Kick-off: 450-class quadcopter

Hobby pilots and flying clubs keep asking us for a complete radio-controlled quadcopter that they can fly, crash and repair themselves. We'll sell it as a kit with motors, propellers, electronics and battery, 5,000 a year.

**Size and mass**
- 450 mm between opposite motor axes, the class that buyers look for.
- With propellers off it fits a carrying box of 400 x 400 x 170 mm inside.
- At most 1.2 kg ready to fly, without payload.

**Flight**
- Ten minutes of hover without payload.
- Payload 200 g, also when mounted at one end of the frame.
- At 11.1 V, total thrust at least twice the loaded weight.
- About 530 W of continuous electrical drive power.

**It must take**
- The common three-cell pack: 11.1 V (12.6 V full), 2,200 mAh, 102 x 33 x 22 mm, 180 g, 55 A continuous, 77 A in bursts. It is changed at the field without tools.
- An eight-channel receiver, 25 x 54 x 13 mm, with servo plugs at 2.54 mm pitch.
- Shop propellers with a 6 mm bore and hubs 6.5 to 9 mm thick.

**Use**
- Dry weather, dusty fields.
- A bad landing puts 34 N on one landing point, upward or sideways. Nothing may break.
- The pilot must tell front from back in the air, also at dusk.
- The flight electronics are covered, but can be inspected without opening anything.
- The owner replaces a broken arm or landing part without soldering.

**Safety**
- A low battery gives a warning, then a controlled landing.
- Loss of signal stops the motors.
- A short circuit in one arm must not burn the wiring.

**Cost**
- Factory cost under 110 euros, battery and receiver included. Tooling has to pay back within the first year's sales.

Processes and suppliers are open.

## Design

**What the brief loads**

Loaded, the aircraft weighs 1.2 kg at the expected 1.0 kg empty mass, or 11.8 N. Each rotor then hovers at 2.9 N and must reach 5.9 N. The bad landing is harder on the frame than flight is: 34 N at the end of an arm, against 9.7 N of lift from one rotor on a full pack.

**Four rotors in an X, as large as the class allows**

Motors on a 450 mm diagonal stand 318 mm apart along the sides. Propellers of 248 mm leave 70 mm between discs. A 305 mm propeller would leave 13 mm, too little beside flexible arms. A 203 mm one needs about 22% more hover power for the same lift, since ideal power goes with 1/diameter, and the ten minutes would be lost.

At 2.45 N a rotor the ideal hover power is about 11 W. With 40% overall efficiency, four rotors take about 110 W, or 10 A, and the lamps 0.6 A. Using 80% of 2.2 Ah gives about 10 minutes. That leaves no reserve, so it has to be flown.

An X rather than a plus leaves both ends of the frame free: the receiver goes on one, the payload on the other. 200 g at 69 mm from the middle costs 0.2 x 9.81 x 69 / (4 x 159) = 0.21 N of trim per rotor.

**The pack hangs below, and that sets the height**

On top, the pack would cover the controller's display and keys. Between the plates it would lie on soldered power pads and in the way of the signal leads at every change. Under the bottom plate it comes off with one strap and the tie on its lead, and hook tape stops it sliding. Its underside is then 10.5 mm lower than the arms' own feet, so legs add 45 mm below those feet. The strap clears the floor by 32 mm, and the whole aircraft is 145 mm high.

**Two plates 37 mm apart hold the arms**

34 N upward at a sole, 203 mm from the middle, makes 34 x (203 - 55) = 5.0 N m at the outer screw row. With a single plate, the inner of two screw rows 20 mm apart would have to take 250 N in tension. Each arm therefore has a post down to a second plate, and the couple over 37 mm is 136 N, mostly along the plates. Six M2.5 screws hold each arm, in brass inserts moulded in, since the owner will undo them.

Both plates are 1.6 mm FR4, routed. The bottom one is also the power distribution board, with heavy copper, a solder pad for every wire and a 30 A fuse for each arm. This saves a separate board, which helps the cost.

**Arms that are moulded, in two colours from one tool**

An aluminium tube would need a motor mount, a foot and a root bracket as extra pieces. At 20,000 arms a year one moulding in PA6-GF30 replaces them all, and one tool serves white and red. Red marks the front. A light strip of 21 lamps round each arm keeps the aircraft visible at dusk, with red lamps on the red arms and white ones on the white arms.

The arm is an open truss, 24.6 mm wide at the waist, with rails 15 mm deep. Taking only the two rails, 1.9 mm thick at their thinnest, the upward landing gives 34 x (203 - 84) / (2 x 1.9 x 15² / 6) = 28 MPa. Conditioned material bears about 100 MPa. Ribs and rails are drafted 1°, and a slide forms the foot's windows.

**Legs that can break without costing an arm**

A foot moulded right down to the floor would lose about 2.2 mm of thickness to its draft, and a broken one would scrap the arm. A separate PA6-GF30 leg instead locks into the foot's windows and takes two screws. It always sits on the foot's left, so one tool serves all four. It is slim enough for a straight key to reach the motor screws past it.

**Direct-drive motors with the propeller stud built in**

Torque goes with thrust. At 0.15 N m for 9.7 N, loaded hover needs 0.15 x 2.9 / 9.7 = 0.045 N m, against 0.11 N m continuous. A 1,000 rpm/V winding gives 0.0095 N m per ampere, so 12 A covers the rating, and no gearing is needed.

Bought motors with a plain shaft need a collet adapter for 6 mm propellers. We turn the bell cap in one piece with its M6 stud, which takes the adapter out of the stack. Base and cap are 6061 aluminium, turned and milled. A die casting would still need its seats, bores and thread cut. The flux ring is mild steel and the shaft hardened 420 stainless. Wound stators, magnets and bearings are bought.

Lift runs from the cap through the shaft to an E-clip under the lower of two shielded bearings. A wave washer under the cap takes up their play. Propellers are moulded in PA6-GF30, two of each hand.

**Electronics and leads**

Each speed controller, rated 20 A against a 17 A peak, is tied under its arm in the propeller's wash. Placed in the middle, it would crowd the plates and get less air. Its supply leads pass through an arch in the arm's post that is open downward. Phase leads dive through the truss to 3.5 mm bullet plugs; red and black are crossed on the clockwise motors. Signal leads rise to the flight controller, which sits in a clear PC case on foam above the top plate.

**Assembly and repair**

1. Build the motors; screw motors and legs to the arms.
2. Solder all supply leads to the bare bottom plate, then fit receiver and buzzer.
3. Set the arms over their leads; fit light strips, speed controllers and phase plugs.
4. Bring up the signal leads; fit the top plate, the cased controller and its plugs.
5. Check the spin on a bench supply, then fit propellers and pack, and tie up the pack's lead.

To change an arm, the owner takes out six screws, cuts two ties, unplugs three phases and peels off the light strip. Motor and leg then move to the new arm, on six more screws. The soldered leads stay on the plate.

**Check against the brief**

- 450 mm between opposite axes: met.
- Box: met, 363 x 363 x 145 mm with the lamps, in 400 x 400 x 170 mm.
- Mass: to be tested. About 1.0 kg is expected against 1.2 kg, but the leads still have to be weighed.
- Ten minutes: to be tested, with no reserve in the estimate. If the flight falls short, the aircraft must get lighter.
- Payload at one end: met on trim, 0.21 N per rotor. The busier rotors then hover at 2.94 + 0.21 = 3.15 N, of about 7.5 N at 11.1 V.
- Thrust: to be tested. 9.7 x (11.1 / 12.6)² = 7.5 N a rotor gives 2.5 times the loaded weight.
- Drive power: met by the ratings, 4 x 12 A x 11.1 V = 533 W. The temperatures of motors and speed controllers are to be tested.
- Shop propellers: to be tested. A bore of exactly 6 mm would have no play on a 6 mm stud, so the stud is turned to 5.9 mm. Our own propellers have a 6 mm bore too, which leaves 0.1 mm of play on either kind. With the thinnest hub and one washer the stud ends only 0.1 mm short of the nut's thread end, and the nut can bottom before it clamps. The kit therefore needs four more washers, which aren't in the model yet, and instructions that ask for a second one on hubs up to 7 mm thick. That makes it 6.5 + 2 x 1.6 + 9 - 17 = 1.7 mm.
- Pack and receiver: met on size, with room drawn for 102 x 33 x 22 mm and 25 x 54 x 13 mm. Full throttle on a full pack draws 4 x 17 = 68 A. With the lamps that is within the pack's burst rating, but less than 1.5 A under the power plug's 70 A. The 17 A is an estimate, so the peak has to be measured; above 70 A the plug must be a larger one.
- Landing: upward, 28 MPa in the arm's rails; the joints are to be tested. Sideways, to be tested: I estimate 50 to 66 MPa in the arm and about 13 mm of movement at the sole. That softness is the price of a light, open arm. If anything cracks, the arm needs thicker rails or a closed web.
- Dry weather and dust: to be tested. The bearings are shielded, but the windings are open to the air.
- Front and back: by day the two colours of the arms tell them apart. At dusk the lamps do, 42 red ones in front and 42 white ones behind; four strips alike wouldn't mark the front. The range is to be tested, by day and at dusk.
- Covered but visible: met. The flight controller and the receiver have clear cases, and the speed controllers clear shrink sleeves, since the usual opaque ones would hide the boards. The price of the receiver's clear case has to be asked.
- Repair without soldering: met for arms and legs.
- Low battery and loss of signal: to be tested, as both depend on firmware. The warning comes under 10.5 V, and the descent after 5 s under 9.6 V.
- Short circuit: a 30 A fuse for each arm; to be tested.
- Cost: not costed. One arm tool, one leg tool and the plate that doubles as power board serve it. Payback of the tooling in the first year isn't shown either: it needs prices for all moulds, those for propellers and case included, and the margin per kit.

One more weak spot: left free, the pack's lead loops about 10 mm lower than the pack and can catch in long grass. A snag at take-off can tip the aircraft with its propellers turning. A hook-and-loop tie round the bottom plate's far edge therefore holds the lead, whose lowest point is about 4 mm above the pack's underside. It only helps a pilot who closes it after each change of pack.

Besides the other tests named above, three steps still hold up the release:

1. Try take-offs from long grass with the lead secured.
2. Add the four washers to the kit, and clamp shop propellers with the thinnest and thickest hubs.
3. Order sample lamps and covers, cost the kit with them, and work out the payback of the tooling.

design.py (build123d, millimetres) builds the pieces and their assembly, and ends with product, the parts list, where each made piece names the folder of its shop programs. Its other words: bodies: what moves as one, the first standing still; joins: how the copies of a body hold; joints: a tree, each at 0 in the pose drawn; flexible: thin and springy; cables: drawn only; order: each copy with the way it comes from, and how far; show: about six seconds of the product at work; in_place: wound, tied or threaded where it sits; yearly: how many are made in a year; spec: the ratings, loads, sizes and flows of such a product; drives: what moves each axis; tools: tool points with their payload; balances: it walks, flies, swims or balances; tolerances: datums, sizes and fits that matter, by piece. Part 1 of 2:

FILE: design.py
import functools
import itertools
import math

from build123d import *


# ---- Layout. An arm's own x runs from the aircraft's middle to its motor, and its z = 0 is its top face.
MOTOR_R = 450 / 2
ARM_ANGLES = (45, 135, 225, 315)  # two white arms, two red ones
SPINS = (1, -1, 1, -1)  # 1: anticlockwise from above
BLADE_ANGLES = (-32.5, 33.5, -28.5, 46.5)
FOOT_DROP = 53
LEG_RISE = 45  # what the legs add below the feet
ARM_TOP = LEG_RISE + FOOT_DROP
DRAFT, INSIDE_CORNER = 1, 0.6

# ---- Arm
PAD_R, WAIST, WAIST_X = 20.5, 24.6, 126
FLARE_R = ((MOTOR_R - WAIST_X) ** 2 / (PAD_R - WAIST / 2) - PAD_R - WAIST / 2) / 2  # each side is one arc, tangent to the pad
ARM_EDGE = 0.8  # chamfer of the top edge; the mould parts below it
RAIL, RAIL_DEEP, RIM_DEEP, RIB, RIB_DEEP = 2.6, 15, 8, 2.0, 12
RAIL_RUN, RIM_X = (84, 200), 226  # the rails are straight below between these, and rise to the pad's rim
TRUSS_X, TRUSS_PITCH, TRUSS_BAYS, TRUSS_NODE = 66, 30, 5, 3.3
CROSS_RIB_X, CELL_CORNER = 201, 0.9
PAD_SINK, PAD_DEEP, PAD_RELIEF_D, PAD_HOLE_D, PAD_VENT_D, PAD_VENT_Y = 3, 7, 8, 3.6, 9.5, 12.7
KERB_X, KERB_R, KERB_H, KERB_GAP = 207, 24, 2, 9  # the curved rib inboard of the motor, and its gap for the leads
TONGUE_X, TONGUE_W, TONGUE_DEEP = 31, 24, 5.5
OVAL_X, OVAL_L, OVAL_W = 45, 19, 14
POST_X0, POST_X1, POST_WEB, POST_DEEP, POST_GAP, POST_LEG = 50.5, 59.4, 2.8, 27, 14, 7.6
ARCH_W = 13.2  # the wires' way through the post
SEAT_SINK, SEAT_PLAY = 0.5, 0.4  # the top plate lies in this step
OUTER_HOLES = [(55, -11.5), (55, 11.5)]
INNER_HOLES = [(35, -8), (35, 8)]
FRAME_SCREW_D, INSERT_PIN_D = 2.5, 2  # the mould's pins pass through the inserts' threads
INSERT_D, INSERT_L, INSERT_WAIST, INSERT_KEY, INSERT_COLLAR, INSERT_HEX, INSERT_TAIL = 3.9, 5, 3.1, 4, 1, 1.5, 0.9  # moulded in
FOOT_T, FOOT_DRAFT, FOOT_STRUT = 5.4, 0.7, 4.4
FOOT_HEEL, FOOT_SOLE, FOOT_TOE = 200.5, (201.5, 212), 243.5
FOOT_BAR = 31  # depth of the strut between the foot's two windows
GUSSET_W, GUSSET_T, GUSSET_DEEP = 22, 2.6, 42  # braces the foot's heel sideways against the cross rib

# ---- Plates
PLATE_T, PLATE_GAP, PLATE_HOLE_D = 1.6, 37, 2.9
TOP_Z = ARM_TOP - SEAT_SINK  # underside of the top plate
DECK_Z = TOP_Z - PLATE_GAP  # upper face of the bottom plate
LOBE_R, LOBE_W, TOP_WAIST = 60, 31, 47.5
TOP_SLOT, TOP_SLOT_Y = (27, 4), (36.5, 24)
TOP_WINDOW, TOP_WINDOW_X = (15, 25, 5), 28
DECK_L, DECK_W, TAB_W, TAB_CORNER = 180, 113, 56, 4
TAB_SLOT, TAB_SLOT_AT = (30, 4), (69, 16.7)
SIDE_WINDOW, SIDE_WINDOW_X = (11.5, 30, 2), 45.25  # the strap's way
NEAR_WINDOW, NEAR_WINDOW_Y = (31, 12, 4), -42
FAR_WINDOW, FAR_WINDOW_Y = (31, 10, 2), 45.5
ARM_WINDOW, ARM_WINDOW_R = (11, 11, 1.5), 50
DECK_SLOTS = [(38, 0), (28, -9), (28, 9)]  # length, y
DECK_SLOT_W = 3.4
ESC_PAD_AT, PACK_PAD_AT, LIGHT_PAD_AT = (38, 8), (6, 22), (41.5, 1.5)  # a solder pad for each wire, plus at the positive offset
SENSE_PAD_X, SENSE_PAD_Y = (3, 10), (-17, -20.5)  # pack voltage for the flight controller and the receiver's sensor: plus, minus
RELIEF_SLOT, RELIEF_AT = (4.4, 1.8), (9, 33)  # for the tie that relieves the pack's leads

# ---- Leg: one moulding for all arms, on the foot's left
# Its x is the arm's, its y the height above the floor, and z = 0 lies on the foot's side
LEG_T, LEG_WALL, LEG_RIB, LEG_CUP, LEG_CUP_H = 8.5, 2.2, 1.8, 3.5, 3
LEG_SOLE, LEG_KNEE, LEG_HIP, LEG_HEAD, LEG_H = (196, 210), (189, 36), 57, (203, 215), 80
LEG_BELLY = (216, 50)  # a straight key passes it to the motor's screws
LEG_ZIGZAG = [(197, 1), (212, 14), (193, 25), (215, 36), (198, 48)]
SPIGOT_D, SPIGOT_X, SPIGOT_PILOT, SPIGOT_PLAY, SPIGOT_NIP = 7.6, 210, 2.8, 0.35, 0.2  # the leg's fastening
SPIGOT_Y = [ARM_TOP - FOOT_BAR + side * ((FOOT_STRUT + SPIGOT_D) / 2 + SPIGOT_PLAY) for side in (-1, 1)]
KEY_PLAY, KEY_WALL = 0.15, 1.6  # the key that fills the foot's lower window

# ---- Motor, 2212 outrunner
MOTOR_HOLES = [(r * math.cos(math.radians(a)), r * math.sin(math.radians(a))) for r, a in ((8, 45), (9.5, 135), (8, 225), (9.5, 315))]  # M3, pairs at 16 and 19
BASE_D, BASE_H, BASE_EDGE, SHOULDER_D, TUBE_D, TUBE_BORE = 27, 4.5, 1, 12, 10, 6.8
BASE_VENT_D, BASE_VENT_R = 4.5, 9.5
BASE_VENTS = [(0, -BASE_VENT_R), (BASE_VENT_R, 0), (0, BASE_VENT_R)]
NOTCH_W, NOTCH_R, NOTCH_CORNER, SEAT_LEAD_IN = 7.4, 6.5, 2.5, 0.3
BEARING_BORE, BEARING_D, BEARING_W, RACE_D = 3.175, 7.938, 3.571, 4.6  # ball bearing R2-5ZZ
BALL_D, BALL_PLAY, BALL_TRACK_R = 1.2, 0.01, (BEARING_BORE + BEARING_D) / 4
SEAT_D, SEAT_BAND = BEARING_D - 0.012, (-0.004, 0.005)  # N6: a light press in aluminium, which leaves the balls some of their play
SHAFT_D = BEARING_BORE - 0.005  # g5: slides through the inner rings
STATOR_D, STATOR_Z, STACK, TEETH, TOOTH_W, YOKE_D, COIL_END = 22, 7, 12, 12, 1.6, 12.8, 1.8
AIR_GAP, MAGNETS, MAGNET_T, MAGNET_ARC = 0.5, 14, 1.5, 20
POCKET_W, FINGER_L, FINGER_PLAY = 4.6, 1.5, 0.1  # the cap's skirt is castellated: a pocket pitches and stops each magnet
BELL_D, RING_Z, RING_H, RING_EDGE = 28, 5, 16.5, 0.2
RING_BORE = STATOR_D + 2 * (AIR_GAP + MAGNET_T)
TUBE_TOP = 21.3
WAVE_D, WAVE_BORE, WAVE_T, WAVE_H, WAVE_FREE = 6.2, 3.3, 0.1, 0.3, 0.65  # preloads the bearings, and springs back when pressed flat
AXIAL_BAND = 0.035  # each way, on the faces of base, shaft and cap that set the wave washer's height
CAP_Z, CAP_FLOOR, CAP_TOP, CAP_SKIRT_D = RING_Z + RING_H, TUBE_TOP + WAVE_H, 24, 24
POCKET_Z, CAP_PRESS, CAP_EDGE = STATOR_Z + STACK, 0.07, 1
CAP_VENTS, CAP_VENT_R, CAP_VENT_CORNER, SPOKE_W = 8, (6.9, 11.5), 1.3, 2
NECK_D, PROP_SEAT, STUD_D, STUD_L, STUD_PLAIN, STUD_CHAMFER = 12, 28, 5.9, 17, 5.5, 0.7  # M6 stud, turned to 5.9 for play in 6 mm bores; the nut's thread is drawn to match. Hubs up to 7 thick take a second washer
GRUB_Z, GRUB_D, GRUB_L = 25.9, 2.5, 4
SHAFT_HOLE, SHAFT_TOP, SHAFT_TAIL = 3.15, 28.5, 1.9  # the shaft is pressed home on its hole's flat floor, which places the clip's groove
SHAFT_NOSE_D, SHAFT_NOSE_L = 2.4, 1  # the nose passes the end of the reamed part
CLIP_GROOVE, CLIP_GROOVE_W, CLIP_T, CLIP_D = 2.3, 0.7, 0.6, 6  # E-clip DIN 6799
LEAD_D, LEAD_PITCH, LEAD_Z, LEAD_SLEEVE = 1.8, 2, 3, (9, 19)

# ---- Propeller, sold as 10 x 4.5 inch
PROP_D, PROP_PITCH, HUB_D, HUB_H, PROP_BORE = 248, 114, 14, 8.5, 6
BLADE_LAND = 0.7  # both edges are blunt so that they fill
BLADE = [  # radius, leading edge, trailing edge, thickness
    (4, 4.6, -4.6, 4.4), (11, 6.5, -5.6, 4.3), (20, 8.7, -6, 3.7), (30, 10.3, -9.2, 3.1), (40, 11.4, -12.3, 2.8), (50, 11.9, -13.1, 2.6),
    (60, 11.9, -12.7, 2.4), (70, 11.6, -11.6, 2.2), (80, 10.9, -10.1, 2), (90, 9.9, -8.4, 1.8), (100, 8.6, -6.6, 1.6), (110, 6.8, -4.9, 1.4),
    (117, 5.2, -3.9, 1.3), (121.5, 3.6, -3.1, 1.2), (PROP_D / 2, 1.4, -2.2, 1.1)]
WASHER_T, NUT_KEY, NUT_HEX, NUT_H, NUT_THREAD = 1.6, 10, 4.9, 12, 9

# ---- Speed controller: z = 0 is its board's underside
# The board's long edges lie on the arm's rails, its upper parts between them; both ties cross it on bands that are free of parts
ESC_X, ESC_L, ESC_W, PCB_T = 124, 64, 24, 1.6
CROWN_W, SLEEVE_T, SLEEVE_X, TIE_BAND = 19.4, 0.3, (84, 159), 3
ESC_Z = -RAIL_DEEP - SLEEVE_T - PCB_T
PHASE_Y = (-7, 0, 7)
FET, FET_X = (6, 5, 1), (6, 14.4)  # PowerPAK SO-8: high side, low side
GAP_PAD_T, SPREADER_T, SPREADER = 0.5, 1.21, (24, 21, 1.5)
ESC_BELOW = FET[2] + GAP_PAD_T + SPREADER_T
ESC_SUPPLY_AT, ESC_SUPPLY_HOLE, ESC_SIGNAL_AT = (-29, 8.2), 1.9, (-29.5, -4.4)
CAN_D, CAN_L, CAN_LEADS, CAN_SINK = 6.3, 11, 2.5, 0.6
ESC_ABOVE = CAN_D / 2 - CAN_SINK
BULLET_D, BULLET_PIN, BULLET_CUP, BULLET_L, BULLET_TAIL = 4.5, 3.5, 4, 9, 6
SOCKET_BARE = SLEEVE_X[1] - ESC_X - ESC_L / 2 + 0.2  # so much of a socket lies inside the speed controller's own sleeve

# ---- Light strip and ties
STRIP_X, STRIP_T, STRIP_W, STRIP_Z = 76, 0.4, 5, -4.2
LAMPS, LAMP_PITCH, LAMP = 21, 16.4, (3.5, 2.8, 1.7)
STRIP_BOOT = (13, 1.1)  # heat-shrunk ends: length, thickness
TIE_X, TIE_W, TIE_T = (101, 150), 2.5, 1

# ---- Flight controller and its case: z = 0 is the case's underside
FC_W, FC_HOLES, FC_HOLE_D, FC_Z = 50.5, 45, 3.2, 4
CASE_W, CASE_WALL, CASE_SPLIT, CASE_H, CASE_CORNER = 55, 1.5, 7, 15, 2.5
EAR_Y, EAR_D, EAR_HOLE = 31.5, 8.6, 3.3
EAR_BOSS_D, EAR_BOSS_H, EAR_PILOT, CASE_PLAY = 5.8, 3, 2.3, 0.2  # the tray's bosses locate the lid
CASE_POST_D, BOARD_PAD = 4.4, (32, 20, 3.5)  # the pad presses the board up against the lid's posts
FOAM_T = 2
CASE_Z = TOP_Z + PLATE_T + FOAM_T
PIN_PITCH, PIN_W, PIN_BAR, PIN_H = 2.54, 0.64, 2.5, 8.5
HEADER_X, OUTPUTS, OUTPUT_Y, INPUTS, INPUT_Y = 21, 8, 2.5, 5, 0
BUZZER_PINS_AT = (-15.5, -17.5)
SENSE_Y = 10.5  # the pack voltage input; plus is its middle pin, so that the plug works either way round
BUTTON_X, BUTTON_Y, BUTTON_D, BUTTON_H = (-13.5, -4.5, 4.5, 13.5), 19, 3.5, 11
LCD, LCD_Y, LCD_LIFT, LCD_WINDOW = (33, 22, 4.5), 2.5, 3, (31, 18)
LCD_PINS, LCD_ROW, PIN_HOLE, PIN_TAIL = 8, LCD[1] / 2 - PIN_PITCH / 2, 1, 1  # soldered from below, after reflow
PORT_X, PORT_Y, PORT_Z, PORT_DRAFT = 16.6, (-8.7, 13.7), 10, 3  # the lid's openings over the headers
PLUG_L, PLUG_T, PIN_GRIP = 14, 2.5, 0.04  # servo plug

# ---- Receiver, buzzer, voltage sensor
RX, RX_AT, RX_WALL, RX_PIN_Z, RX_PIN_X, RX_MOUTH = (25, 54, 13), (69.5, 5), 1, 6.5, -9.5, 6
RX_Z = DECK_Z + FOAM_T
AERIAL_X, AERIAL_Z, AERIAL_BOOT, RX_BUTTON_AT, RX_BUTTON_D = (-2.5, 9), 9, (2.4, 4), (9, -23), 2.5
BUZZER_D, BUZZER_L, BUZZER_AT = 11, 12, (7, -52.5)
SENSOR, SENSOR_AT = (4.6, 19, 7), (54, -3)

# ---- Pack: as strapped under the bottom plate and plugged in for flight
VOLTS, FULL_VOLTS, PACK_PEAK_AMPS, PEAK_AMPS, LIGHT_AMPS = 11.1, 12.6, 77, 17, 0.14  # the last two for each arm
PACK, PACK_CORNER, PACK_SKIN, PACK_LIP, CELLS, CELL_L = (33, 102, 22), 2.5, 0.5, 2.5, 3, 100
PACK_TAPE, PACK_TAPE_Y = (25, 75, 1.2), -10  # hooks on the plate and loops on the pack hold it lengthwise; the strap presses them together
PACK_Z = DECK_Z - PLATE_T - 2 * PACK_TAPE[2] - PACK[2]
STRAP_W, STRAP_T = 20, 1.2
PACK_WIRE, ESC_WIRE, SIGNAL_WIRE = 3.6, 2.4, 1.1  # 14, 18 and 26 AWG
POWER_PLUG_AT, POWER_PLUG_ANGLE, POWER_PLUG_DIP = (16.5, 70, 72), 135, 35
BARREL_D, BARREL_PITCH, BARREL_L, BARREL_NOSE, NOSE_D, CONTACT_D, CONTACT_PIN, CONTACT_X = 7.8, 8.4, 24, 10, 6.4, 4.8, 4, 6
BALANCE_AT = (-9.5, 56, PACK_Z + 5)
PACK_LEAD_AT, PACK_LEAD_PITCH = (65, PACK_Z + 16), 4  # y and z of the pack's two leads where they run along the bottom plate's far edge
LEAD_TIE_X, LEAD_TIE_W = -8.5, 10  # holds them there, above the pack's underside

UP = (Align.CENTER, Align.CENTER, Align.MIN)
DOWN = (Align.CENTER, Align.CENTER, Align.MAX)


def tan(degrees):
    return math.tan(math.radians(degrees))


def turned(points, angle):
    return [tuple(Vector(*p).rotate(Axis.Z, angle))[:2] for p in points]


def outline(points):
    with BuildSketch() as sketch:
        with BuildLine():
            Polyline(*points, close=True)
        make_face()
    return sketch.sketch


def bar(a, b, width):
    """Corners of a strip from a to b."""
    a, b = Vector(*a), Vector(*b)
    side = (b - a).normalized().rotate(Axis.Z, 90) * width / 2
    return [tuple(p)[:2] for p in (a - side, b - side, b + side, a + side)]


def rounded(cell):
    """An opening between ribs, with its corners rounded."""
    return Face(cell.outer_wire().offset_2d(-CELL_CORNER).offset_2d(CELL_CORNER))


# ================================================================ Arm
def half_width(x, inset=0):
    return WAIST / 2 + FLARE_R - math.sqrt((FLARE_R + inset) ** 2 - (x - WAIST_X) ** 2)


def beam_plan(start, inset=0):
    """The arm from above, from x = start out round the motor pad."""
    centre = Vector(MOTOR_R, 0)
    tangent = centre + (Vector(WAIST_X, WAIST / 2 + FLARE_R) - centre).normalized() * (PAD_R - inset)
    with BuildSketch() as plan:
        with BuildLine():
            for side in (1, -1):
                ThreePointArc((start, side * half_width(start, inset)), (WAIST_X, side * (WAIST / 2 - inset)), (tangent.X, side * tangent.Y))
            ThreePointArc(tangent, (MOTOR_R + PAD_R - inset, 0), (tangent.X, -tangent.Y))
            Line((start, half_width(start, inset)), (start, -half_width(start, inset)))
        make_face()
    return plan.sketch


def truss_cells(inset):
    """What the centre rib, the diagonals and the cross rib leave open between the rails; the last cell is the motor pad."""
    ribs = [bar((TRUSS_X, 0), (CROSS_RIB_X, 0), RIB + 0.4), bar((CROSS_RIB_X, -11.5), (CROSS_RIB_X, 11.5), RIB)]
    for bay in range(TRUSS_BAYS):
        node = TRUSS_X + bay * TRUSS_PITCH
        apex = node + TRUSS_PITCH / 2
        for side in (1, -1):
            if bay < TRUSS_BAYS - 1:
                tip = (apex, side * (half_width(apex) - 1.2))
                ribs += [bar((node + TRUSS_NODE, 0), tip, RIB), bar((node + TRUSS_PITCH - TRUSS_NODE, 0), tip, RIB)]
            else:
                ribs.append(bar((node + TRUSS_NODE, 0), (apex + 6, side * half_width(apex + 6)), RIB))
    with BuildSketch() as cells:
        add(beam_plan(TRUSS_X + 1, inset))
        for rib in ribs:
            add(outline(rib), mode=Mode.SUBTRACT)
    return sorted((rounded(cell) for cell in cells.faces() if cell.area > 10), key=lambda cell: cell.area)


def foot_edges(depth, inset=0):
    """x of the foot's inner and outer edge, so far below the arm's top."""
    share = (depth - PAD_DEEP) / (FOOT_DROP - PAD_DEEP)
    slope = (FOOT_TOE - FOOT_SOLE[1]) / (FOOT_DROP - PAD_DEEP)
    return FOOT_HEEL + share * (FOOT_SOLE[0] - FOOT_HEEL) + inset, FOOT_TOE + share * (FOOT_SOLE[1] - FOOT_TOE) - inset * math.hypot(1, slope)


def foot_band(upper, lower, inset=0):
    (a, b), (c, d) = foot_edges(upper, inset), foot_edges(lower, inset)
    return [(a, -upper), (c, -lower), (d, -lower), (b, -upper)]


def foot_windows():
    """The foot's two windows at their wide side, where the mould's slide enters; it passes 1 below the rail."""
    with BuildSketch(Plane.XZ.offset(-FOOT_T)) as windows:
        add(outline(foot_band(RIM_DEEP + 1, FOOT_BAR - FOOT_STRUT / 2, FOOT_STRUT)))
        add(outline([(RAIL_RUN[1], -RAIL_DEEP - 1), (RIM_X, -RIM_DEEP - 1), (RAIL_RUN[1], -RIM_DEEP - 1)]), mode=Mode.SUBTRACT)
        add(outline(foot_band(FOOT_BAR + FOOT_STRUT / 2, FOOT_DROP - 5.5, FOOT_STRUT)))
        fillet(windows.vertices(), 2)
    return windows.sketch


UPPER_INSERTS = [Pos(x, y, -SEAT_SINK) for x, y in OUTER_HOLES + INNER_HOLES]
LOWER_INSERTS = [Pos(x, y, -SEAT_SINK - PLATE_GAP) * Rot(180, 0, 0) for x, y in OUTER_HOLES]


def insert_body():
    """Collar, groove and hexagon. The nylon in the groove holds the screw's pull, and the flats its torque."""
    with BuildPart() as body:
        Cylinder(INSERT_WAIST / 2, INSERT_L, align=DOWN)
        Cylinder(INSERT_D / 2, INSERT_COLLAR, align=DOWN)
        with BuildSketch(Plane.XY.offset(INSERT_TAIL - INSERT_L)):
            RegularPolygon(INSERT_KEY / 2, 6, major_radius=False)
        extrude(amount=INSERT_HEX)
    return body.part


def make_insert():
    with BuildPart() as insert:
        add(insert_body())
        Hole(FRAME_SCREW_D / 2)
    return insert.part


@functools.cache
def make_arm():
    with BuildPart() as arm:
        # Beam, root tongue and post: the plan, drafted, within the side view
        with BuildSketch(Plane.XY.offset(-ARM_EDGE)) as beam:
            add(beam_plan(POST_X0 - 0.5))
            fillet(beam.vertices().group_by(Axis.X)[0], 3)
        with BuildSketch(Plane.XY.offset(-ARM_EDGE)) as tongue:
            with Locations((TONGUE_X + 15, 0)):
                RectangleRounded(30, TONGUE_W, 4)
        extrude(amount=POST_DEEP, taper=DRAFT, dir=(0, 0, -1))
        for plan in (beam, tongue):
            extrude(Face(plan.sketch.face().outer_wire()), amount=ARM_EDGE, taper=35, dir=(0, 0, 1))
        with BuildSketch(Plane.XZ):
            with BuildLine():
                Polyline((POST_X0 - 6, -TONGUE_DEEP), (TONGUE_X - 1, -TONGUE_DEEP), (TONGUE_X - 1, 1), (MOTOR_R + 30, 1), (MOTOR_R + 30, -RIM_DEEP), (RIM_X, -RIM_DEEP),
                         (RAIL_RUN[1], -RAIL_DEEP), (RAIL_RUN[0], -RAIL_DEEP))
                Bezier((RAIL_RUN[0], -RAIL_DEEP), (72, -RAIL_DEEP), (POST_X1 + 4, -RAIL_DEEP - 4), (POST_X1 + 0.8, -POST_DEEP))
                Polyline((POST_X1 + 0.8, -POST_DEEP), (POST_X0 + 0.3, -POST_DEEP), (POST_X0, -TONGUE_DEEP - 6.2))
                RadiusArc((POST_X0, -TONGUE_DEEP - 6.2), (POST_X0 - 6, -TONGUE_DEEP), -6.2)
            make_face()
        extrude(amount=PAD_R + 1, both=True, mode=Mode.INTERSECT)
        with Locations((0, 0, -SEAT_SINK)):
            Box(2 * (LOBE_R + SEAT_PLAY), 2 * PAD_R, 2, align=UP, mode=Mode.SUBTRACT)
        # Hollow between the rails, and the post's gap and arch
        with BuildSketch(Plane.XY.offset(-RIB_DEEP)):
            add(beam_plan(POST_X1 + 0.4, RAIL - 0.4))
        extrude(amount=POST_DEEP + 1 - RIB_DEEP, taper=-DRAFT, dir=(0, 0, -1), mode=Mode.SUBTRACT)
        extrude(truss_cells(RAIL - 0.3)[-1].moved(Pos(0, 0, -PAD_DEEP)), amount=RAIL_DEEP - PAD_DEEP + 1, taper=-DRAFT / 2, dir=(0, 0, -1), mode=Mode.SUBTRACT)
        with BuildSketch(Plane.XY.offset(-RIB_DEEP)):
            with Locations(((POST_X1 + TRUSS_X) / 2, 0)):
                RectangleRounded(4.4, 25, 1)
        extrude(amount=RIB_DEEP - 3.5, taper=DRAFT, mode=Mode.SUBTRACT)
        with BuildSketch(Plane.XY.offset(-POST_DEEP - 1)):
            with Locations((POST_X1 - POST_WEB - 10, 0)):
                Rectangle(20, POST_GAP + 0.6)
        extrude(amount=POST_DEEP + 1 - TONGUE_DEEP, taper=DRAFT, mode=Mode.SUBTRACT)
        with BuildSketch(Plane.YZ.offset(POST_X0)):
            with Locations((0, -POST_DEEP - 1)):
                Ellipse(ARCH_W / 2, 9)
        extrude(amount=POST_X1 + 1 - POST_X0, mode=Mode.SUBTRACT)
        # The post's two legs, which stand on the bottom plate
        with BuildSketch(Plane.XY.offset(-POST_DEEP)):
            with Locations(*OUTER_HOLES):
                RectangleRounded(POST_LEG + 0.3, POST_LEG + 0.3, 2)
        extrude(amount=SEAT_SINK + PLATE_GAP - POST_DEEP, taper=DRAFT, dir=(0, 0, -1))
        # Truss
        for cell in truss_cells(RAIL)[:-1]:
            extrude(cell.moved(Pos(0, 0, -RIB_DEEP)), amount=RIB_DEEP + 0.5, taper=DRAFT, dir=(0, 0, 1), mode=Mode.SUBTRACT)
        # Foot
        add(foot())
        # Motor pad
        extrude(truss_cells(RAIL - 0.3)[-1], amount=PAD_SINK, taper=DRAFT, dir=(0, 0, -1), mode=Mode.SUBTRACT)
        with BuildSketch(Plane.XY.offset(-PAD_SINK)):
            with Locations((KERB_X + KERB_R, 0)):
                Circle(KERB_R)
                Circle(KERB_R - RIB, mode=Mode.SUBTRACT)
                Rectangle(3 * KERB_R, KERB_GAP, mode=Mode.SUBTRACT)
            add(beam_plan(TRUSS_X, RAIL / 2), mode=Mode.INTERSECT)
        extrude(amount=KERB_H, taper=DRAFT, dir=(0, 0, 1))
        with BuildSketch(Plane.XY.offset(-PAD_SINK)):
            with Locations((MOTOR_R, 0)):
                Circle(PAD_RELIEF_D / 2)
                with Locations(*MOTOR_HOLES):
                    Circle(PAD_HOLE_D / 2)
                with GridLocations(0, 2 * PAD_VENT_Y, 1, 2):
                    Circle(PAD_VENT_D / 2)
        extrude(amount=PAD_DEEP - PAD_SINK, taper=DRAFT, dir=(0, 0, -1), mode=Mode.SUBTRACT)
        # Root: oval opening and the inserts' room; the post's legs are cored from both ends
        with BuildSketch(Plane.XY.offset(-SEAT_SINK)):
            with Locations((OVAL_X, 0)):
                Ellipse(OVAL_L / 2, OVAL_W / 2 - 0.4)
        with BuildSketch(Plane.XY.offset(-TONGUE_DEEP)):
            with Locations((OVAL_X, 0)):
                Ellipse(OVAL_L / 2 - 0.1, OVAL_W / 2 - 0.5)
        loft(mode=Mode.SUBTRACT)
        with Locations(*UPPER_INSERTS, *LOWER_INSERTS):
            add(insert_body(), mode=Mode.SUBTRACT)
        with Locations(*[Pos(x, y, -SEAT_SINK - PLATE_GAP / 2) * Rot(flip, 0, 0) for x, y in OUTER_HOLES for flip in (0, 180)]):
            Cone(INSERT_PIN_D / 2 - 0.15, INSERT_PIN_D / 2, PLATE_GAP / 2 - INSERT_L, align=UP, mode=Mode.SUBTRACT)
    return arm.part


def foot():
    with BuildPart() as blade:
        with BuildSketch(Plane.XZ) as side:
            add(outline(foot_band(PAD_DEEP, FOOT_DROP)))
            fillet(side.vertices().group_by(Axis.Y)[0], 2)
        extrude(amount=FOOT_T, both=True)
        with BuildSketch(Plane.XY.offset(-PAD_DEEP)):
            with Locations((MOTOR_R, 0)):
                Rectangle(60, FOOT_T)
        extrude(amount=FOOT_DROP, taper=FOOT_DRAFT, dir=(0, 0, -1), mode=Mode.INTERSECT)
        extrude(foot_windows(), amount=2 * FOOT_T, taper=DRAFT, mode=Mode.SUBTRACT)
        for depth, thick, wide in ((PAD_DEEP, GUSSET_T, GUSSET_W), (GUSSET_DEEP, GUSSET_T - 0.8, FOOT_T - 1.4)):
            with BuildSketch(Plane.XY.offset(-depth)):
                with Locations((CROSS_RIB_X + 0.5, 0)):
                    RectangleRounded(thick, wide, INSIDE_CORNER)
        loft()
    return blade.part


# ================================================================ Leg
def leg_plan():
    with BuildSketch() as plan:
        with BuildLine():
            Polyline((LEG_HEAD[1], LEG_H), (LEG_HEAD[0], LEG_H), (LEG_HEAD[0], LEG_HIP), LEG_KNEE, (LEG_SOLE[0], 0), (LEG_SOLE[1], 0))
            ThreePointArc((LEG_SOLE[1], 0), LEG_BELLY, (LEG_HEAD[1], LEG_H))
        make_face()
        fillet(plan.vertices(), 3)
    return plan.sketch


def leg_key(inset):
    """The foot's lower window, as it lies on the leg."""
    window = Plane.XZ.offset(-FOOT_T).to_local_coords(foot_windows().faces().sort_by(Axis.Z)[0])
    return Face(window.outer_wire().offset_2d(-inset)).moved(Pos(0, ARM_TOP))


@functools.cache
def make_left_leg():
    spigots = [(SPIGOT_X, y) for y in SPIGOT_Y]
    heights = [FOOT_T - 2 * (ARM_TOP - PAD_DEEP - y) * tan(FOOT_DRAFT) - SPIGOT_NIP for y in SPIGOT_Y]
    foot_side = lambda upper, lower, inset: outline([(x, z + ARM_TOP) for x, z in foot_band(upper, lower, inset)])
    with BuildPart() as leg:
        extrude(leg_plan(), amount=LEG_T, taper=DRAFT, dir=(0, 0, -1))
        # A rim and a zigzag of ribs: open below the foot, closed by a web beside it
        with BuildSketch(Plane.XY.offset(-LEG_T), mode=Mode.PRIVATE) as pockets:
            add(leg_plan())
            offset(amount=-LEG_WALL)
            for a, b in itertools.pairwise(LEG_ZIGZAG):
                add(outline(bar(a, b, LEG_RIB)), mode=Mode.SUBTRACT)
            for x, y in spigots:
                add(outline(bar((x - 25, y), (x + 25, y), LEG_RIB)), mode=Mode.SUBTRACT)
            with Locations(*spigots):
                Circle(SPIGOT_D / 2, mode=Mode.SUBTRACT)
        for pocket in pockets.sketch.faces().filter_by(lambda face: face.area > 12):
            is_open = pocket.bounding_box().max.Y < LEG_RISE - LEG_WALL
            extrude(rounded(pocket), amount=LEG_T + 0.5 if is_open else LEG_T - LEG_WALL, taper=DRAFT, dir=(0, 0, 1), mode=Mode.SUBTRACT)
        fillet(leg.edges().filter_by_position(Axis.Z, -LEG_WALL - 0.01, -LEG_WALL + 0.01).filter_by(lambda edge: edge.bounding_box().size.Z < 0.01), INSIDE_CORNER)
        # A cup that the foot stands in, a key that fills its lower window and a spigot in the upper one; the washers land on these two
        with BuildSketch():
            add(foot_side(FOOT_DROP - LEG_CUP_H, FOOT_DROP + LEG_WALL, -LEG_WALL))
            add(foot_side(FOOT_DROP - LEG_CUP_H - 1, FOOT_DROP + 0.1, -KEY_PLAY), mode=Mode.SUBTRACT)
            add(offset(leg_plan(), -0.2, mode=Mode.PRIVATE), mode=Mode.INTERSECT)
        extrude(amount=LEG_CUP, taper=DRAFT, dir=(0, 0, 1))
        extrude(leg_key(KEY_PLAY), amount=heights[0], taper=DRAFT, dir=(0, 0, 1))
        with BuildSketch(Plane.XY.offset(heights[0])) as hollow:
            add(leg_key(KEY_PLAY + KEY_WALL))
            with Locations((SPIGOT_X, SPIGOT_Y[0] - SPIGOT_D / 2 + 0.5)):
                Rectangle(30, 20, align=(Align.CENTER, Align.MIN), mode=Mode.SUBTRACT)
        extrude(rounded(hollow.sketch.face()), amount=heights[0], taper=DRAFT, dir=(0, 0, -1), mode=Mode.SUBTRACT)
        with Locations(spigots[1]):
            Cone(SPIGOT_D / 2, SPIGOT_D / 2 - heights[1] * tan(DRAFT), heights[1], align=UP)
        for (x, y), height in zip(spigots, heights):
            with Locations((x, y, height)):
                Cone(SPIGOT_PILOT / 2 - 0.1, SPIGOT_PILOT / 2, height + LEG_T, align=DOWN, mode=Mode.SUBTRACT)
    return leg.part


# ================================================================ Plates
@functools.cache
def make_top_plate():
    with BuildPart() as plate:
        with BuildSketch() as plan:
            with BuildLine():
                for angle in ARM_ANGLES:
                    lobe = turned([(LOBE_R, -LOBE_W / 2), (LOBE_R, LOBE_W / 2)], angle)
                    Line(*lobe)
                    ThreePointArc(lobe[1], *turned([(TOP_WAIST, 0)], angle + 45), *turned([(LOBE_R, -LOBE_W / 2)], angle + 90))
            make_face()
            fillet(plan.vertices(), 2)
            with Locations(*[(0, side * y) for y in TOP_SLOT_Y for side in (1, -1)]):
                SlotOverall(*TOP_SLOT, mode=Mode.SUBTRACT)
            with GridLocations(2 * TOP_WINDOW_X, 0, 2, 1):
                RectangleRounded(*TOP_WINDOW, mode=Mode.SUBTRACT)
        extrude(amount=PLATE_T, dir=(0, 0, 1))
        with Locations(*[p for angle in ARM_ANGLES for p in turned(OUTER_HOLES + INNER_HOLES, angle)]):
            Hole(PLATE_HOLE_D / 2)
    return plate.part


@functools.cache
def make_bottom_plate():
    diagonal = LOBE_R * math.sqrt(2)
    quarter = [(DECK_L / 2, TAB_W / 2 - TAB_CORNER), (DECK_L / 2 - TAB_CORNER, TAB_W / 2), (diagonal - TAB_W / 2, TAB_W / 2), (diagonal - DECK_W / 2, DECK_W / 2)]
    half = quarter + [(-x, y) for x, y in reversed(quarter)]
    with BuildPart() as plate:
        with BuildSketch() as plan:
            add(outline(half + turned(half, 180)))
            fillet(plan.vertices().filter_by(lambda v: abs(v.Y) > DECK_W / 2 - 1), 10)
            fillet(plan.vertices().filter_by(lambda v: abs(abs(v.X) - quarter[2][0]) < 0.1), 3)
            with GridLocations(2 * TAB_SLOT_AT[0], 2 * TAB_SLOT_AT[1], 2, 2):
                SlotOverall(*TAB_SLOT, mode=Mode.SUBTRACT)
            with GridLocations(2 * SIDE_WINDOW_X, 0, 2, 1):
                RectangleRounded(*SIDE_WINDOW, mode=Mode.SUBTRACT)
            with Locations((0, NEAR_WINDOW_Y)):
                RectangleRounded(*NEAR_WINDOW, mode=Mode.SUBTRACT)
            with Locations((0, FAR_WINDOW_Y)):
                RectangleRounded(*FAR_WINDOW, mode=Mode.SUBTRACT)
            with PolarLocations(ARM_WINDOW_R, len(ARM_ANGLES), ARM_ANGLES[0]):
                RectangleRounded(*ARM_WINDOW, mode=Mode.SUBTRACT)
            for length, y in DECK_SLOTS:
                with Locations((0, y)):
                    SlotOverall(length, DECK_SLOT_W, mode=Mode.SUBTRACT)
            with Locations((0, RELIEF_AT[1])), GridLocations(2 * RELIEF_AT[0], 0, 2, 1):
                SlotOverall(*RELIEF_SLOT, rotation=90, mode=Mode.SUBTRACT)
        extrude(amount=PLATE_T, dir=(0, 0, 1))
        with Locations(*[p for angle in ARM_ANGLES for p in turned(OUTER_HOLES, angle)]):
            Hole(PLATE_HOLE_D / 2)
    return plate.part


# ================================================================ Propeller
def blade_slope(radius):
    """Rise of the chord per mm across the blade: true pitch outside, flattening into the hub."""
    return PROP_PITCH / (2 * math.pi * max(radius, 30)) * min(1, (radius + 4) / 22)


def blade_section(hand, radius, lead, trail, thick):
    belly = 0.15 + 0.35 * max(0, 1 - radius / 40)  # the share of the thickness below the chord

    def point(share, side):
        swell = 2.6 * math.sqrt(share) * (1 - share) * (thick - BLADE_LAND)
        y = lead + share * (trail - lead)
        return radius, hand * y, blade_slope(radius) * (y - (lead + trail) / 2) + side * (BLADE_LAND / 2 + swell * (1 - belly if side > 0 else belly))

    shares = (0, 0.08, 0.2, 0.4, 0.6, 0.8, 1)
    upper, lower = ([point(share, side) for share in shares] for side in (1, -1))
    return Face(Wire([Edge.make_spline(upper, parameters=shares), Edge.make_line(upper[-1], lower[-1]), Edge.make_spline(lower, parameters=shares), Edge.make_line(lower[0], upper[0])]))


def propeller(hand):
    sections = [blade_section(hand, *row) for row in BLADE]
    with BuildPart() as blade:
        loft(sections)
    with BuildPart() as prop:
        with Locations(Rot(0, 0, 90), Rot(180, 0, 90)):
            Cone(HUB_D / 2, HUB_D / 2 - HUB_H / 2 * tan(DRAFT), HUB_H / 2, align=UP)
        with PolarLocations(0, 2):
            add(blade.part)
        Hole(PROP_BORE / 2)
    return prop.part


@functools.cache
def make_anticlockwise_propeller():
    return propeller(1)


@functools.cache
def make_clockwise_propeller():
    return mirror(make_anticlockwise_propeller(), about=Plane.XZ)


# ================================================================ Motor
def turned_part(profile):
    """A solid of revolution about z, from (radius, z) points."""
    with BuildPart() as part:
        with BuildSketch(Plane.XZ):
            add(outline(profile))
        revolve(axis=Axis.Z)
    return part.part


@functools.cache
def make_motor_base():
    seat, bore, tube, lead_in = SEAT_D / 2, TUBE_BORE / 2, TUBE_D / 2, SEAT_LEAD_IN
    with BuildPart() as base:
        add(turned_part([(seat + lead_in, 0), (BASE_D / 2 - BASE_EDGE, 0), (BASE_D / 2, BASE_EDGE), (BASE_D / 2, BASE_H), (SHOULDER_D / 2, BASE_H), (SHOULDER_D / 2, STATOR_Z),
                         (tube, STATOR_Z), (tube, TUBE_TOP - 0.3), (tube - 0.3, TUBE_TOP), (seat + lead_in, TUBE_TOP), (seat, TUBE_TOP - lead_in), (seat, TUBE_TOP - BEARING_W),
                         (bore, TUBE_TOP - BEARING_W), (bore, BEARING_W), (seat, BEARING_W), (seat, lead_in)]))
        with BuildSketch():
            with Locations(*MOTOR_HOLES):
                Circle(3 / 2)
            with Locations(*BASE_VENTS):
                Circle(BASE_VENT_D / 2)
            with Locations((-NOTCH_R - 5, 0)):
                RectangleRounded(10, NOTCH_W, NOTCH_CORNER)  # the leads' way out
        extrude(amount=BASE_H, mode=Mode.SUBTRACT)
    return base.part


def cap_vent():
    """A wedge on the x axis, between two spokes of even width."""
    half = [(x, x * tan(180 / CAP_VENTS) - SPOKE_W / 2 / math.cos(math.pi / CAP_VENTS)) for x in CAP_VENT_R]
    with BuildSketch() as vent:
        add(outline([(x, -y) for x, y in half] + half[::-1]))
        fillet(vent.vertices(), CAP_VENT_CORNER)
    return vent.sketch


@functools.cache
def make_bell_cap():
    spigot, pilot, skirt, top = (RING_BORE + CAP_PRESS) / 2, (RING_BORE - FINGER_PLAY) / 2, POCKET_Z - FINGER_L, PROP_SEAT + STUD_L
    with BuildPart() as cap:
        add(turned_part([(0, CAP_FLOOR), (CAP_SKIRT_D / 2, CAP_FLOOR), (CAP_SKIRT_D / 2, skirt), (pilot - 0.3, skirt), (pilot, skirt + 0.3), (pilot, POCKET_Z + 0.1), (spigot, POCKET_Z + 0.4),
                         (spigot, CAP_Z), (BELL_D / 2, CAP_Z), (BELL_D / 2, CAP_TOP - CAP_EDGE), (BELL_D / 2 - CAP_EDGE, CAP_TOP), (NECK_D / 2, CAP_TOP), (NECK_D / 2, PROP_SEAT), (STUD_D / 2, PROP_SEAT),
                         (STUD_D / 2, top - STUD_CHAMFER), (STUD_D / 2 - STUD_CHAMFER, top), (0, top)]))
        with BuildSketch(Plane.XY.offset(CAP_TOP)):
            with PolarLocations(0, CAP_VENTS, 180 / CAP_VENTS):
                add(cap_vent())
        extrude(amount=CAP_FLOOR - CAP_TOP, mode=Mode.SUBTRACT)
        with Locations((0, 0, skirt)), PolarLocations(CAP_SKIRT_D / 2, MAGNETS):
            Box(2 * MAGNET_T, POCKET_W, FINGER_L, align=UP, mode=Mode.SUBTRACT)
        with Locations((0, 0, CAP_FLOOR)):
            Cylinder(SHAFT_HOLE / 2, SHAFT_TOP - CAP_FLOOR, align=UP, mode=Mode.SUBTRACT)
        with Locations(Pos(0, 0, GRUB_Z) * Rot(0, 90, 0)):
            Cylinder(GRUB_D / 2, NECK_D / 2, align=UP, mode=Mode.SUBTRACT)
    return cap.part


@functools.cache
def make_flux_ring():
    with BuildPart() as ring:
        with Locations((0, 0, RING_Z)):
            Cylinder(BELL_D / 2, RING_H, align=UP)
        Hole(RING_BORE / 2)
        chamfer(ring.edges().filter_by(GeomType.CIRCLE), RING_EDGE)
    return ring.part


@functools.cache
def make_motor_shaft():
    r, lower, upper = SHAFT_D / 2, -CLIP_T, CLIP_GROOVE_W - CLIP_T
    return turned_part([(0, -SHAFT_TAIL), (r - 0.2, -SHAFT_TAIL), (r, 0.2 - SHAFT_TAIL), (r, lower), (CLIP_GROOVE / 2, lower), (CLIP_GROOVE / 2, upper), (r, upper),
                        (r, SHAFT_TOP - SHAFT_NOSE_L), (SHAFT_NOSE_D / 2, SHAFT_TOP), (0, SHAFT_TOP)])


def make_wave_washer():
    """One wave, at its working height: its crown lies on the bearing's inner ring, and its hollow side faces the cap."""
    rise = WAVE_H - WAVE_T
    radius = (WAVE_D ** 2 / 4 + rise ** 2) / (2 * rise)
    with BuildPart() as washer:
        Cylinder(WAVE_D / 2, WAVE_FREE, align=UP)
        Hole(WAVE_BORE / 2)
        with BuildSketch(Plane.XZ):
            with Locations((0, radius + WAVE_T)):
                Circle(radius + WAVE_T)
                Circle(radius, mode=Mode.SUBTRACT)
        extrude(amount=WAVE_D, both=True, mode=Mode.INTERSECT)
    return washer.part


def make_stator_core():
    tip = STATOR_D / 2 - 1
    with BuildPart() as core:
        with BuildSketch(Plane.XY.offset(STATOR_Z)):
            with PolarLocations(tip + 1, TEETH):
                Rectangle(2, 4.4)
            with PolarLocations(tip - 2, TEETH):
                Rectangle(4, TOOTH_W)
            Circle(STATOR_D / 2, mode=Mode.INTERSECT)
            Circle(YOKE_D / 2)
            Circle(TUBE_D / 2 + 0.02, mode=Mode.SUBTRACT)
        extrude(amount=STACK)
        chamfer(core.edges().filter_by(GeomType.CIRCLE).filter_by(lambda edge: edge.radius < TUBE_D / 2 + 0.1), 0.2)
    return core.part


def make_stator_winding():
    with BuildPart() as coil:
        for radius in (YOKE_D / 2 + 0.1, STATOR_D / 2 - 1):
            with BuildSketch(Plane.YZ.offset(radius)):
                RectangleRounded(2 * radius * tan(180 / TEETH) - 0.25, STACK + 2 * COIL_END, 1.4)
        loft()
        Box(STATOR_D, TOOTH_W, STACK, mode=Mode.SUBTRACT)
    with BuildPart() as winding:
        with Locations((0, 0, STATOR_Z + STACK / 2)), PolarLocations(0, TEETH):
            add(coil.part)
        add(turned_part([(6.8, BASE_H + 0.3), (7.8, BASE_H + 0.3), (7.8, STATOR_Z - 1), (6.8, STATOR_Z - 1)]))  # the wires from coil to coil
        with Locations((-LEAD_SLEEVE[0], 0, LEAD_Z - LEAD_D / 2)):
            Box(1.4, 3 * LEAD_PITCH, 3.5, align=(Align.MIN, Align.CENTER, Align.MIN))  # the three ends, soldered to the leads
    return winding.part


def make_lead_sleeve():
    with BuildPart() as sleeve:
        with BuildSketch(Plane.YZ.offset(-LEAD_SLEEVE[1])):
            with Locations((0, LEAD_Z)):
                SlotOverall(3 * LEAD_PITCH + 1, LEAD_D + 1.2)
                SlotOverall(3 * LEAD_PITCH + 0.1, LEAD_D + 0.3, mode=Mode.SUBTRACT)
        extrude(amount=LEAD_SLEEVE[1] - LEAD_SLEEVE[0])
    return sleeve.part


def make_magnet():
    outer = RING_BORE / 2 - 0.03
    with BuildPart() as magnet:
        with BuildSketch(Plane.XZ.rotated((0, 0, -MAGNET_ARC / 2))):
            with Locations((outer - MAGNET_T / 2, STATOR_Z + STACK / 2)):
                Rectangle(MAGNET_T, STACK)
        revolve(axis=Axis.Z, revolution_arc=MAGNET_ARC)
    return magnet.part


def make_bearing_outer_ring():
    # Shields, cage and the row of balls are one solid with it
    shield, r, edge = RACE_D / 2 + 0.05, BEARING_D / 2, 0.1
    half = [(shield, 0.2), (r - 0.7, 0.2), (r - 0.7, 0), (r - edge, 0), (r, edge)]
    with BuildPart() as outer:
        add(turned_part(half + [(x, BEARING_W - z) for x, z in reversed(half)]))
        with Locations((0, 0, BEARING_W / 2)):
            Torus(BALL_TRACK_R, BALL_D / 2)
    return outer.part


def make_bearing_inner_ring():
    with BuildPart() as inner:
        add(ring(BEARING_BORE, RACE_D, BEARING_W))
        with Locations((0, 0, BEARING_W / 2)):
            Torus(BALL_TRACK_R, BALL_D / 2 + BALL_PLAY, mode=Mode.SUBTRACT)
    return inner.part


def make_e_clip():
    with BuildPart() as clip:
        with BuildSketch():
            Circle(CLIP_D / 2)
            Circle(CLIP_GROOVE / 2, mode=Mode.SUBTRACT)
            add(outline([(0, -0.97), (1.1, -0.97), (CLIP_D / 2, -1.8), (CLIP_D / 2, 1.8), (1.1, 0.97), (0, 0.97)]), mode=Mode.SUBTRACT)
        extrude(amount=CLIP_T)
    return clip.part


# ================================================================ Standard parts
def ring(bore, outside, height):
    with BuildPart() as part:
        Cylinder(outside / 2, height, align=UP)
        Hole(bore / 2)
    return part.part


def socket_screw(d, length, head_d, key):
    with BuildPart() as screw:
        Cylinder(head_d / 2, d, align=UP)
        chamfer(screw.edges().sort_by(Axis.Z)[-1], d / 12)
        Cylinder(d / 2, length, align=DOWN)
        chamfer(screw.edges().sort_by(Axis.Z)[0], d / 8)
        with BuildSketch(Plane.XY.offset(d)):
            RegularPolygon(key / 2, 6, major_radius=False)
        extrude(amount=-0.55 * d, mode=Mode.SUBTRACT)
    return screw.part


def tapping_screw(d, length, head_d, head_h):
    with BuildPart() as screw:
        add(turned_part([(0, -length), (d / 10, -length), (d / 2, 0.8 * d - length), (d / 2, 0), (head_d / 2, 0), (head_d / 2, 0.58 * head_h), (head_d / 3, head_h), (0, head_h)]))
        with BuildSketch(Plane.XY.offset(head_h)):
            Rectangle(0.55 * head_d, 0.7)
            Rectangle(0.7, 0.55 * head_d)
        extrude(amount=-head_h / 2, mode=Mode.SUBTRACT)
    return screw.part


def make_grub_screw():
    with BuildPart() as screw:
        Cylinder(GRUB_D / 2, GRUB_L, align=DOWN)
        chamfer(screw.edges().sort_by(Axis.Z)[0], 0.3)
        with BuildSketch():
            RegularPolygon(1.3 / 2, 6, major_radius=False)
        extrude(amount=-1.5, mode=Mode.SUBTRACT)
    return screw.part


def make_dome_nut():
    flat, dome = NUT_KEY / 2, NUT_KEY / 2 - 0.25
    with BuildPart() as nut:
        with BuildSketch():
            RegularPolygon(flat, 6, major_radius=False)
        extrude(amount=NUT_HEX)
        add(turned_part([(0, 0), (flat, 0), (flat + 1, 0.8), (flat + 1, NUT_HEX - 0.8), (flat, NUT_HEX), (0, NUT_HEX)]), mode=Mode.INTERSECT)
        with BuildSketch(Plane.XZ):
            with BuildLine():
                Polyline((0, NUT_H), (0, NUT_HEX), (dome, NUT_HEX), (dome, NUT_H - dome))
                RadiusArc((dome, NUT_H - dome), (0, NUT_H), -dome)
            make_face()
        revolve(axis=Axis.Z)
        Cylinder(STUD_D / 2, NUT_THREAD, align=UP, mode=Mode.SUBTRACT)
    return nut.part


def slab(length, width, height, corner=0.3):
    with BuildPart() as part:
        with BuildSketch():
            RectangleRounded(length, width, corner)
        extrude(amount=height)
    return part.part


# ================================================================ Speed controller
def make_esc_board():
    with BuildPart() as board:
        add(slab(ESC_L, ESC_W, PCB_T, 1))
        with Locations((ESC_SUPPLY_AT[0], 0)), GridLocations(0, 2 * ESC_SUPPLY_AT[1], 1, 2):
            Hole(ESC_SUPPLY_HOLE / 2)
    return board.part


def make_heat_spreader():
    return slab(*SPREADER[:2], SPREADER_T, SPREADER[2])


def make_gap_pad():
    return slab(*SPREADER[:2], GAP_PAD_T, SPREADER[2])


def make_capacitor():
    """Lies along x; its leads end on the board, whose edge is at x = 0 and whose top is z = 0."""
    with BuildPart() as can:
        with Locations(Pos(-0.5, 0, -CAN_SINK) * Rot(0, -90, 0)):
            Cylinder(CAN_D / 2, CAN_L, align=UP)
        fillet(can.edges().filter_by(GeomType.CIRCLE), 0.5)
        with Locations((1, 0, 0)), GridLocations(0, CAN_LEADS, 1, 2):
            Box(4, 0.6, 0.5, align=UP)
    return can.part


def esc_envelope(skin, past):
    """What the sleeve is shrunk on: a crown over the upper parts, and a belly that necks to the bare board at each tie."""
    start, end, top = SLEEVE_X[0] - ESC_X - past, SLEEVE_X[1] - ESC_X + past, PCB_T + ESC_ABOVE
    half = [(CROWN_W / 2 - 0.5, top), (CROWN_W / 2, top - 0.5), (CROWN_W / 2, PCB_T), (ESC_W / 2, PCB_T), (ESC_W / 2, 0), (SPREADER[1] / 2, -ESC_BELOW)]
    bellies = (CAN_D - top, ESC_BELOW, BULLET_D / 2 + SLEEVE_T - PCB_T)
    underside = [(start - 1, -bellies[0])]
    for x, (before, after) in zip(TIE_X, itertools.pairwise(bellies)):
        a, b = x - ESC_X - TIE_BAND / 2, x - ESC_X + TIE_BAND / 2
        underside += [(a - 2, -before), (a, 0), (b, 0), (b + 2, -after)]
    with BuildPart() as envelope:
        with BuildSketch(Plane.YZ.offset(start)):
            add(outline(half + [(-y, z) for y, z in reversed(half)]))
            offset(amount=skin, kind=Kind.INTERSECTION)
        extrude(amount=end - start)
        with BuildSketch(Plane.XZ):
            add(outline(underside + [(end + 1, -bellies[-1]), (end + 1, top + 1), (start - 1, top + 1)]))
            offset(amount=skin, kind=Kind.INTERSECTION)
        extrude(amount=ESC_W, both=True, mode=Mode.INTERSECT)
    return envelope.part


def make_esc_sleeve():
    with BuildPart() as sleeve:
        add(esc_envelope(SLEEVE_T, 0))
        add(esc_envelope(0, 1), mode=Mode.SUBTRACT)
    return sleeve.part


def make_bullet_socket():
    """Along z from the board's edge; its half-round cup lies on the board."""
    with BuildPart() as socket:
        add(turned_part([(0, -BULLET_CUP), (BULLET_D / 2, -BULLET_CUP), (BULLET_D / 2, BULLET_L), (BULLET_PIN / 2, BULLET_L), (BULLET_PIN / 2, 1.5), (0, 1.5)]))
        Box(BULLET_D, BULLET_D, BULLET_CUP, align=(Align.MIN, Align.CENTER, Align.MAX), mode=Mode.SUBTRACT)
    return socket.part


def make_bullet_plug():
    tail = BULLET_L + BULLET_TAIL
    return turned_part([(0, 2), (BULLET_PIN / 2 - 0.5, 2), (BULLET_PIN / 2, 2.8), (BULLET_PIN / 2, BULLET_L), (BULLET_D / 2, BULLET_L), (BULLET_D / 2, tail), (1.1, tail), (1.1, tail - 3), (0, tail - 3)])

# ================================================================ Light strip and tie
def lamp_places():
    """Along the arm's edge at equal steps, one at the tip; each looks outward along its y."""
    flare = math.atan((MOTOR_R - WAIST_X) / (WAIST / 2 + FLARE_R))
    round_end, places = (math.pi / 2 + flare) * PAD_R, []
    for k in range(-(LAMPS // 2), LAMPS // 2 + 1):
        run, side = abs(k) * LAMP_PITCH, math.copysign(1, k)
        if run <= round_end:
            turn = run / PAD_R
            x, y = MOTOR_R + PAD_R * math.cos(turn), PAD_R * math.sin(turn)
        else:
            lean = flare - (run - round_end) / FLARE_R
            x, turn = WAIST_X + FLARE_R * math.sin(lean), math.pi / 2 + lean
            y = half_width(x)
        places.append(Pos(x, side * y, STRIP_Z) * Rot(0, 0, side * math.degrees(turn) - 90))
    return places


def make_light_strip():
    with BuildPart() as strip:
        extrude(beam_plan(STRIP_X, -STRIP_T).moved(Pos(0, 0, -ARM_EDGE)), amount=RIM_DEEP, taper=DRAFT, dir=(0, 0, -1))
        with BuildSketch(Plane.XY.offset(-ARM_EDGE)):
            add(beam_plan(STRIP_X, -STRIP_BOOT[1]))
            Rectangle(2 * (STRIP_X + STRIP_BOOT[0]), 2 * PAD_R, mode=Mode.INTERSECT)
        extrude(amount=RIM_DEEP, dir=(0, 0, -1))
        with Locations(*lamp_places()):
            Box(LAMP[0], STRIP_T + LAMP[2], LAMP[1], align=(Align.CENTER, Align.MIN, Align.CENTER))
        extrude(beam_plan(POST_X1).moved(Pos(0, 0, -ARM_EDGE)), amount=RIM_DEEP, taper=DRAFT, dir=(0, 0, -1), mode=Mode.SUBTRACT)
        with Locations((STRIP_X + 0.2, 0, STRIP_Z)):
            Box(MOTOR_R, 3 * PAD_R, STRIP_W, align=(Align.MIN, Align.CENTER, Align.CENTER), mode=Mode.INTERSECT)
    return strip.part


def make_cable_tie():
    """Drawn tight round arm, light strip and the speed controller's board."""
    side, floor = half_width(TIE_X[0] - TIE_W / 2), ESC_Z - SLEEVE_T
    half = [(side - 0.5, 0), (side + STRIP_T, -1.4), (side + STRIP_T, -PAD_DEEP), (side - 0.1, -RAIL_DEEP), (ESC_W / 2 + SLEEVE_T, floor)]
    inside = outline(half + [(-y, z) for y, z in reversed(half)])
    with BuildPart() as tie:
        with BuildSketch(Plane.YZ):
            add(inside)
            offset(amount=TIE_T)
            add(inside, mode=Mode.SUBTRACT)
        extrude(amount=TIE_W / 2, both=True)
        with Locations((0, -side - 2.2, 2 - RAIL_DEEP)):
            add(slab(4.7, 3.8, 5, 1).moved(Pos(0, 0, -2.5)))  # ratchet head
    return tie.part


# ================================================================ Flight controller
FC_POSTS = [(x * FC_HOLES / 2, y * FC_HOLES / 2) for x in (-1, 1) for y in (-1, 1)]
EARS = [(0, -EAR_Y), (0, EAR_Y)]


def make_controller_board():
    with BuildPart() as board:
        add(slab(FC_W, FC_W, PCB_T, 1))
        with Locations(*FC_POSTS):
            Hole(FC_HOLE_D / 2)
        with Locations((0, LCD_Y + LCD_ROW)), GridLocations(PIN_PITCH, 0, LCD_PINS, 1):
            Hole(PIN_HOLE / 2)
    return board.part


def case_plan():
    with BuildSketch() as plan:
        RectangleRounded(CASE_W, CASE_W, CASE_CORNER)
        SlotOverall(2 * EAR_Y + EAR_D, EAR_D, rotation=90)
    return plan.sketch


def case_room(wall=CASE_WALL):
    with BuildSketch(Plane.XY.offset(CASE_SPLIT)) as room:
        RectangleRounded(CASE_W - 2 * wall, CASE_W - 2 * wall, CASE_CORNER - wall + 0.2)
    return room.sketch


@functools.cache
def make_case_tray():
    with BuildPart() as tray:
        extrude(case_plan().moved(Pos(0, 0, CASE_SPLIT)), amount=CASE_SPLIT, taper=DRAFT, dir=(0, 0, -1))
        extrude(case_room(), amount=CASE_SPLIT - CASE_WALL, taper=DRAFT, dir=(0, 0, -1), mode=Mode.SUBTRACT)
        fillet(tray.faces().filter_by(Plane.XY).sort_by(Axis.Z)[1].edges(), INSIDE_CORNER)
        with Locations(*[(x, y, CASE_WALL) for x, y in FC_POSTS]):
            Cylinder(CASE_POST_D / 2, FC_Z - CASE_WALL - CASE_PLAY, align=UP)  # stops under the board, for the keys' push
            Cone(FC_HOLE_D / 2 - CASE_PLAY + 0.03, FC_HOLE_D / 2 - CASE_PLAY - 0.04, FC_Z - CASE_WALL + PCB_T - 0.4, align=UP)  # pegs in the board's holes
        with Locations(*[(x, y, CASE_SPLIT + EAR_BOSS_H) for x, y in EARS]):
            Cone(EAR_BOSS_D / 2, EAR_BOSS_D / 2 - EAR_BOSS_H * tan(DRAFT), EAR_BOSS_H, align=DOWN)
            Cone(EAR_PILOT / 2 - 0.1, EAR_PILOT / 2, CASE_SPLIT + EAR_BOSS_H, align=DOWN, mode=Mode.SUBTRACT)
    return tray.part


@functools.cache
def make_case_lid():
    rise = CASE_H - CASE_SPLIT
    with BuildPart() as lid:
        extrude(case_plan().moved(Pos(0, 0, CASE_SPLIT)), amount=rise, taper=DRAFT, dir=(0, 0, 1))
        extrude(case_room(), amount=rise - CASE_WALL, taper=DRAFT, dir=(0, 0, 1), mode=Mode.SUBTRACT)
        fillet(lid.faces().filter_by(Plane.XY).sort_by(Axis.Z)[-2].edges(), INSIDE_CORNER)
        with Locations(*[(x, y, FC_Z + PCB_T) for x, y in FC_POSTS]):  # posts that hold the board down
            Cone(CASE_POST_D / 2 - 0.1, CASE_POST_D / 2, CASE_H - CASE_WALL - FC_Z - PCB_T, align=UP)
            Cone(1, 0.9, CASE_H - CASE_WALL - FC_Z - PCB_T, align=UP, mode=Mode.SUBTRACT)
        with Locations(*[(x, y, CASE_SPLIT) for x, y in EARS]):
            Cone(EAR_BOSS_D / 2 + CASE_PLAY, EAR_BOSS_D / 2 + CASE_PLAY - EAR_BOSS_H * tan(DRAFT), EAR_BOSS_H + CASE_PLAY, align=UP, mode=Mode.SUBTRACT)
            Cone(EAR_HOLE / 2 + 0.1, EAR_HOLE / 2, rise, align=UP, mode=Mode.SUBTRACT)
        with BuildSketch(Plane.XY.offset(CASE_H)):
            with Locations((0, LCD_Y)):
                RectangleRounded(*LCD_WINDOW, 0.8)
            with Locations(*[(x, BUTTON_Y) for x in BUTTON_X]):
                Circle(BUTTON_D / 2 + 0.5)
            with Locations(BUZZER_PINS_AT):
                RectangleRounded(4, 6.6, 0.8)
        extrude(amount=CASE_WALL, taper=DRAFT, dir=(0, 0, -1), mode=Mode.SUBTRACT)
        extrude(lid_ports(), amount=CASE_H - PORT_Z, taper=PORT_DRAFT, dir=(0, 0, -1), mode=Mode.SUBTRACT)
    return lid.part


def lid_ports():
    with BuildSketch(Plane.XY.offset(CASE_H)) as ports:
        with Locations((0, sum(PORT_Y) / 2)), GridLocations(2 * PORT_X + 15, 0, 2, 1):
            RectangleRounded(15, PORT_Y[1] - PORT_Y[0], 1)
    return ports.sketch


def pin_header(columns, rows):
    # Its pins go on through plated holes in the board; they end at its face here
    with BuildPart() as header:
        Box(columns * PIN_PITCH, rows * PIN_PITCH, PIN_BAR, align=UP)
        with GridLocations(PIN_PITCH, PIN_PITCH, columns, rows):
            Box(PIN_W, PIN_W, PIN_H, align=UP)
    return header.part
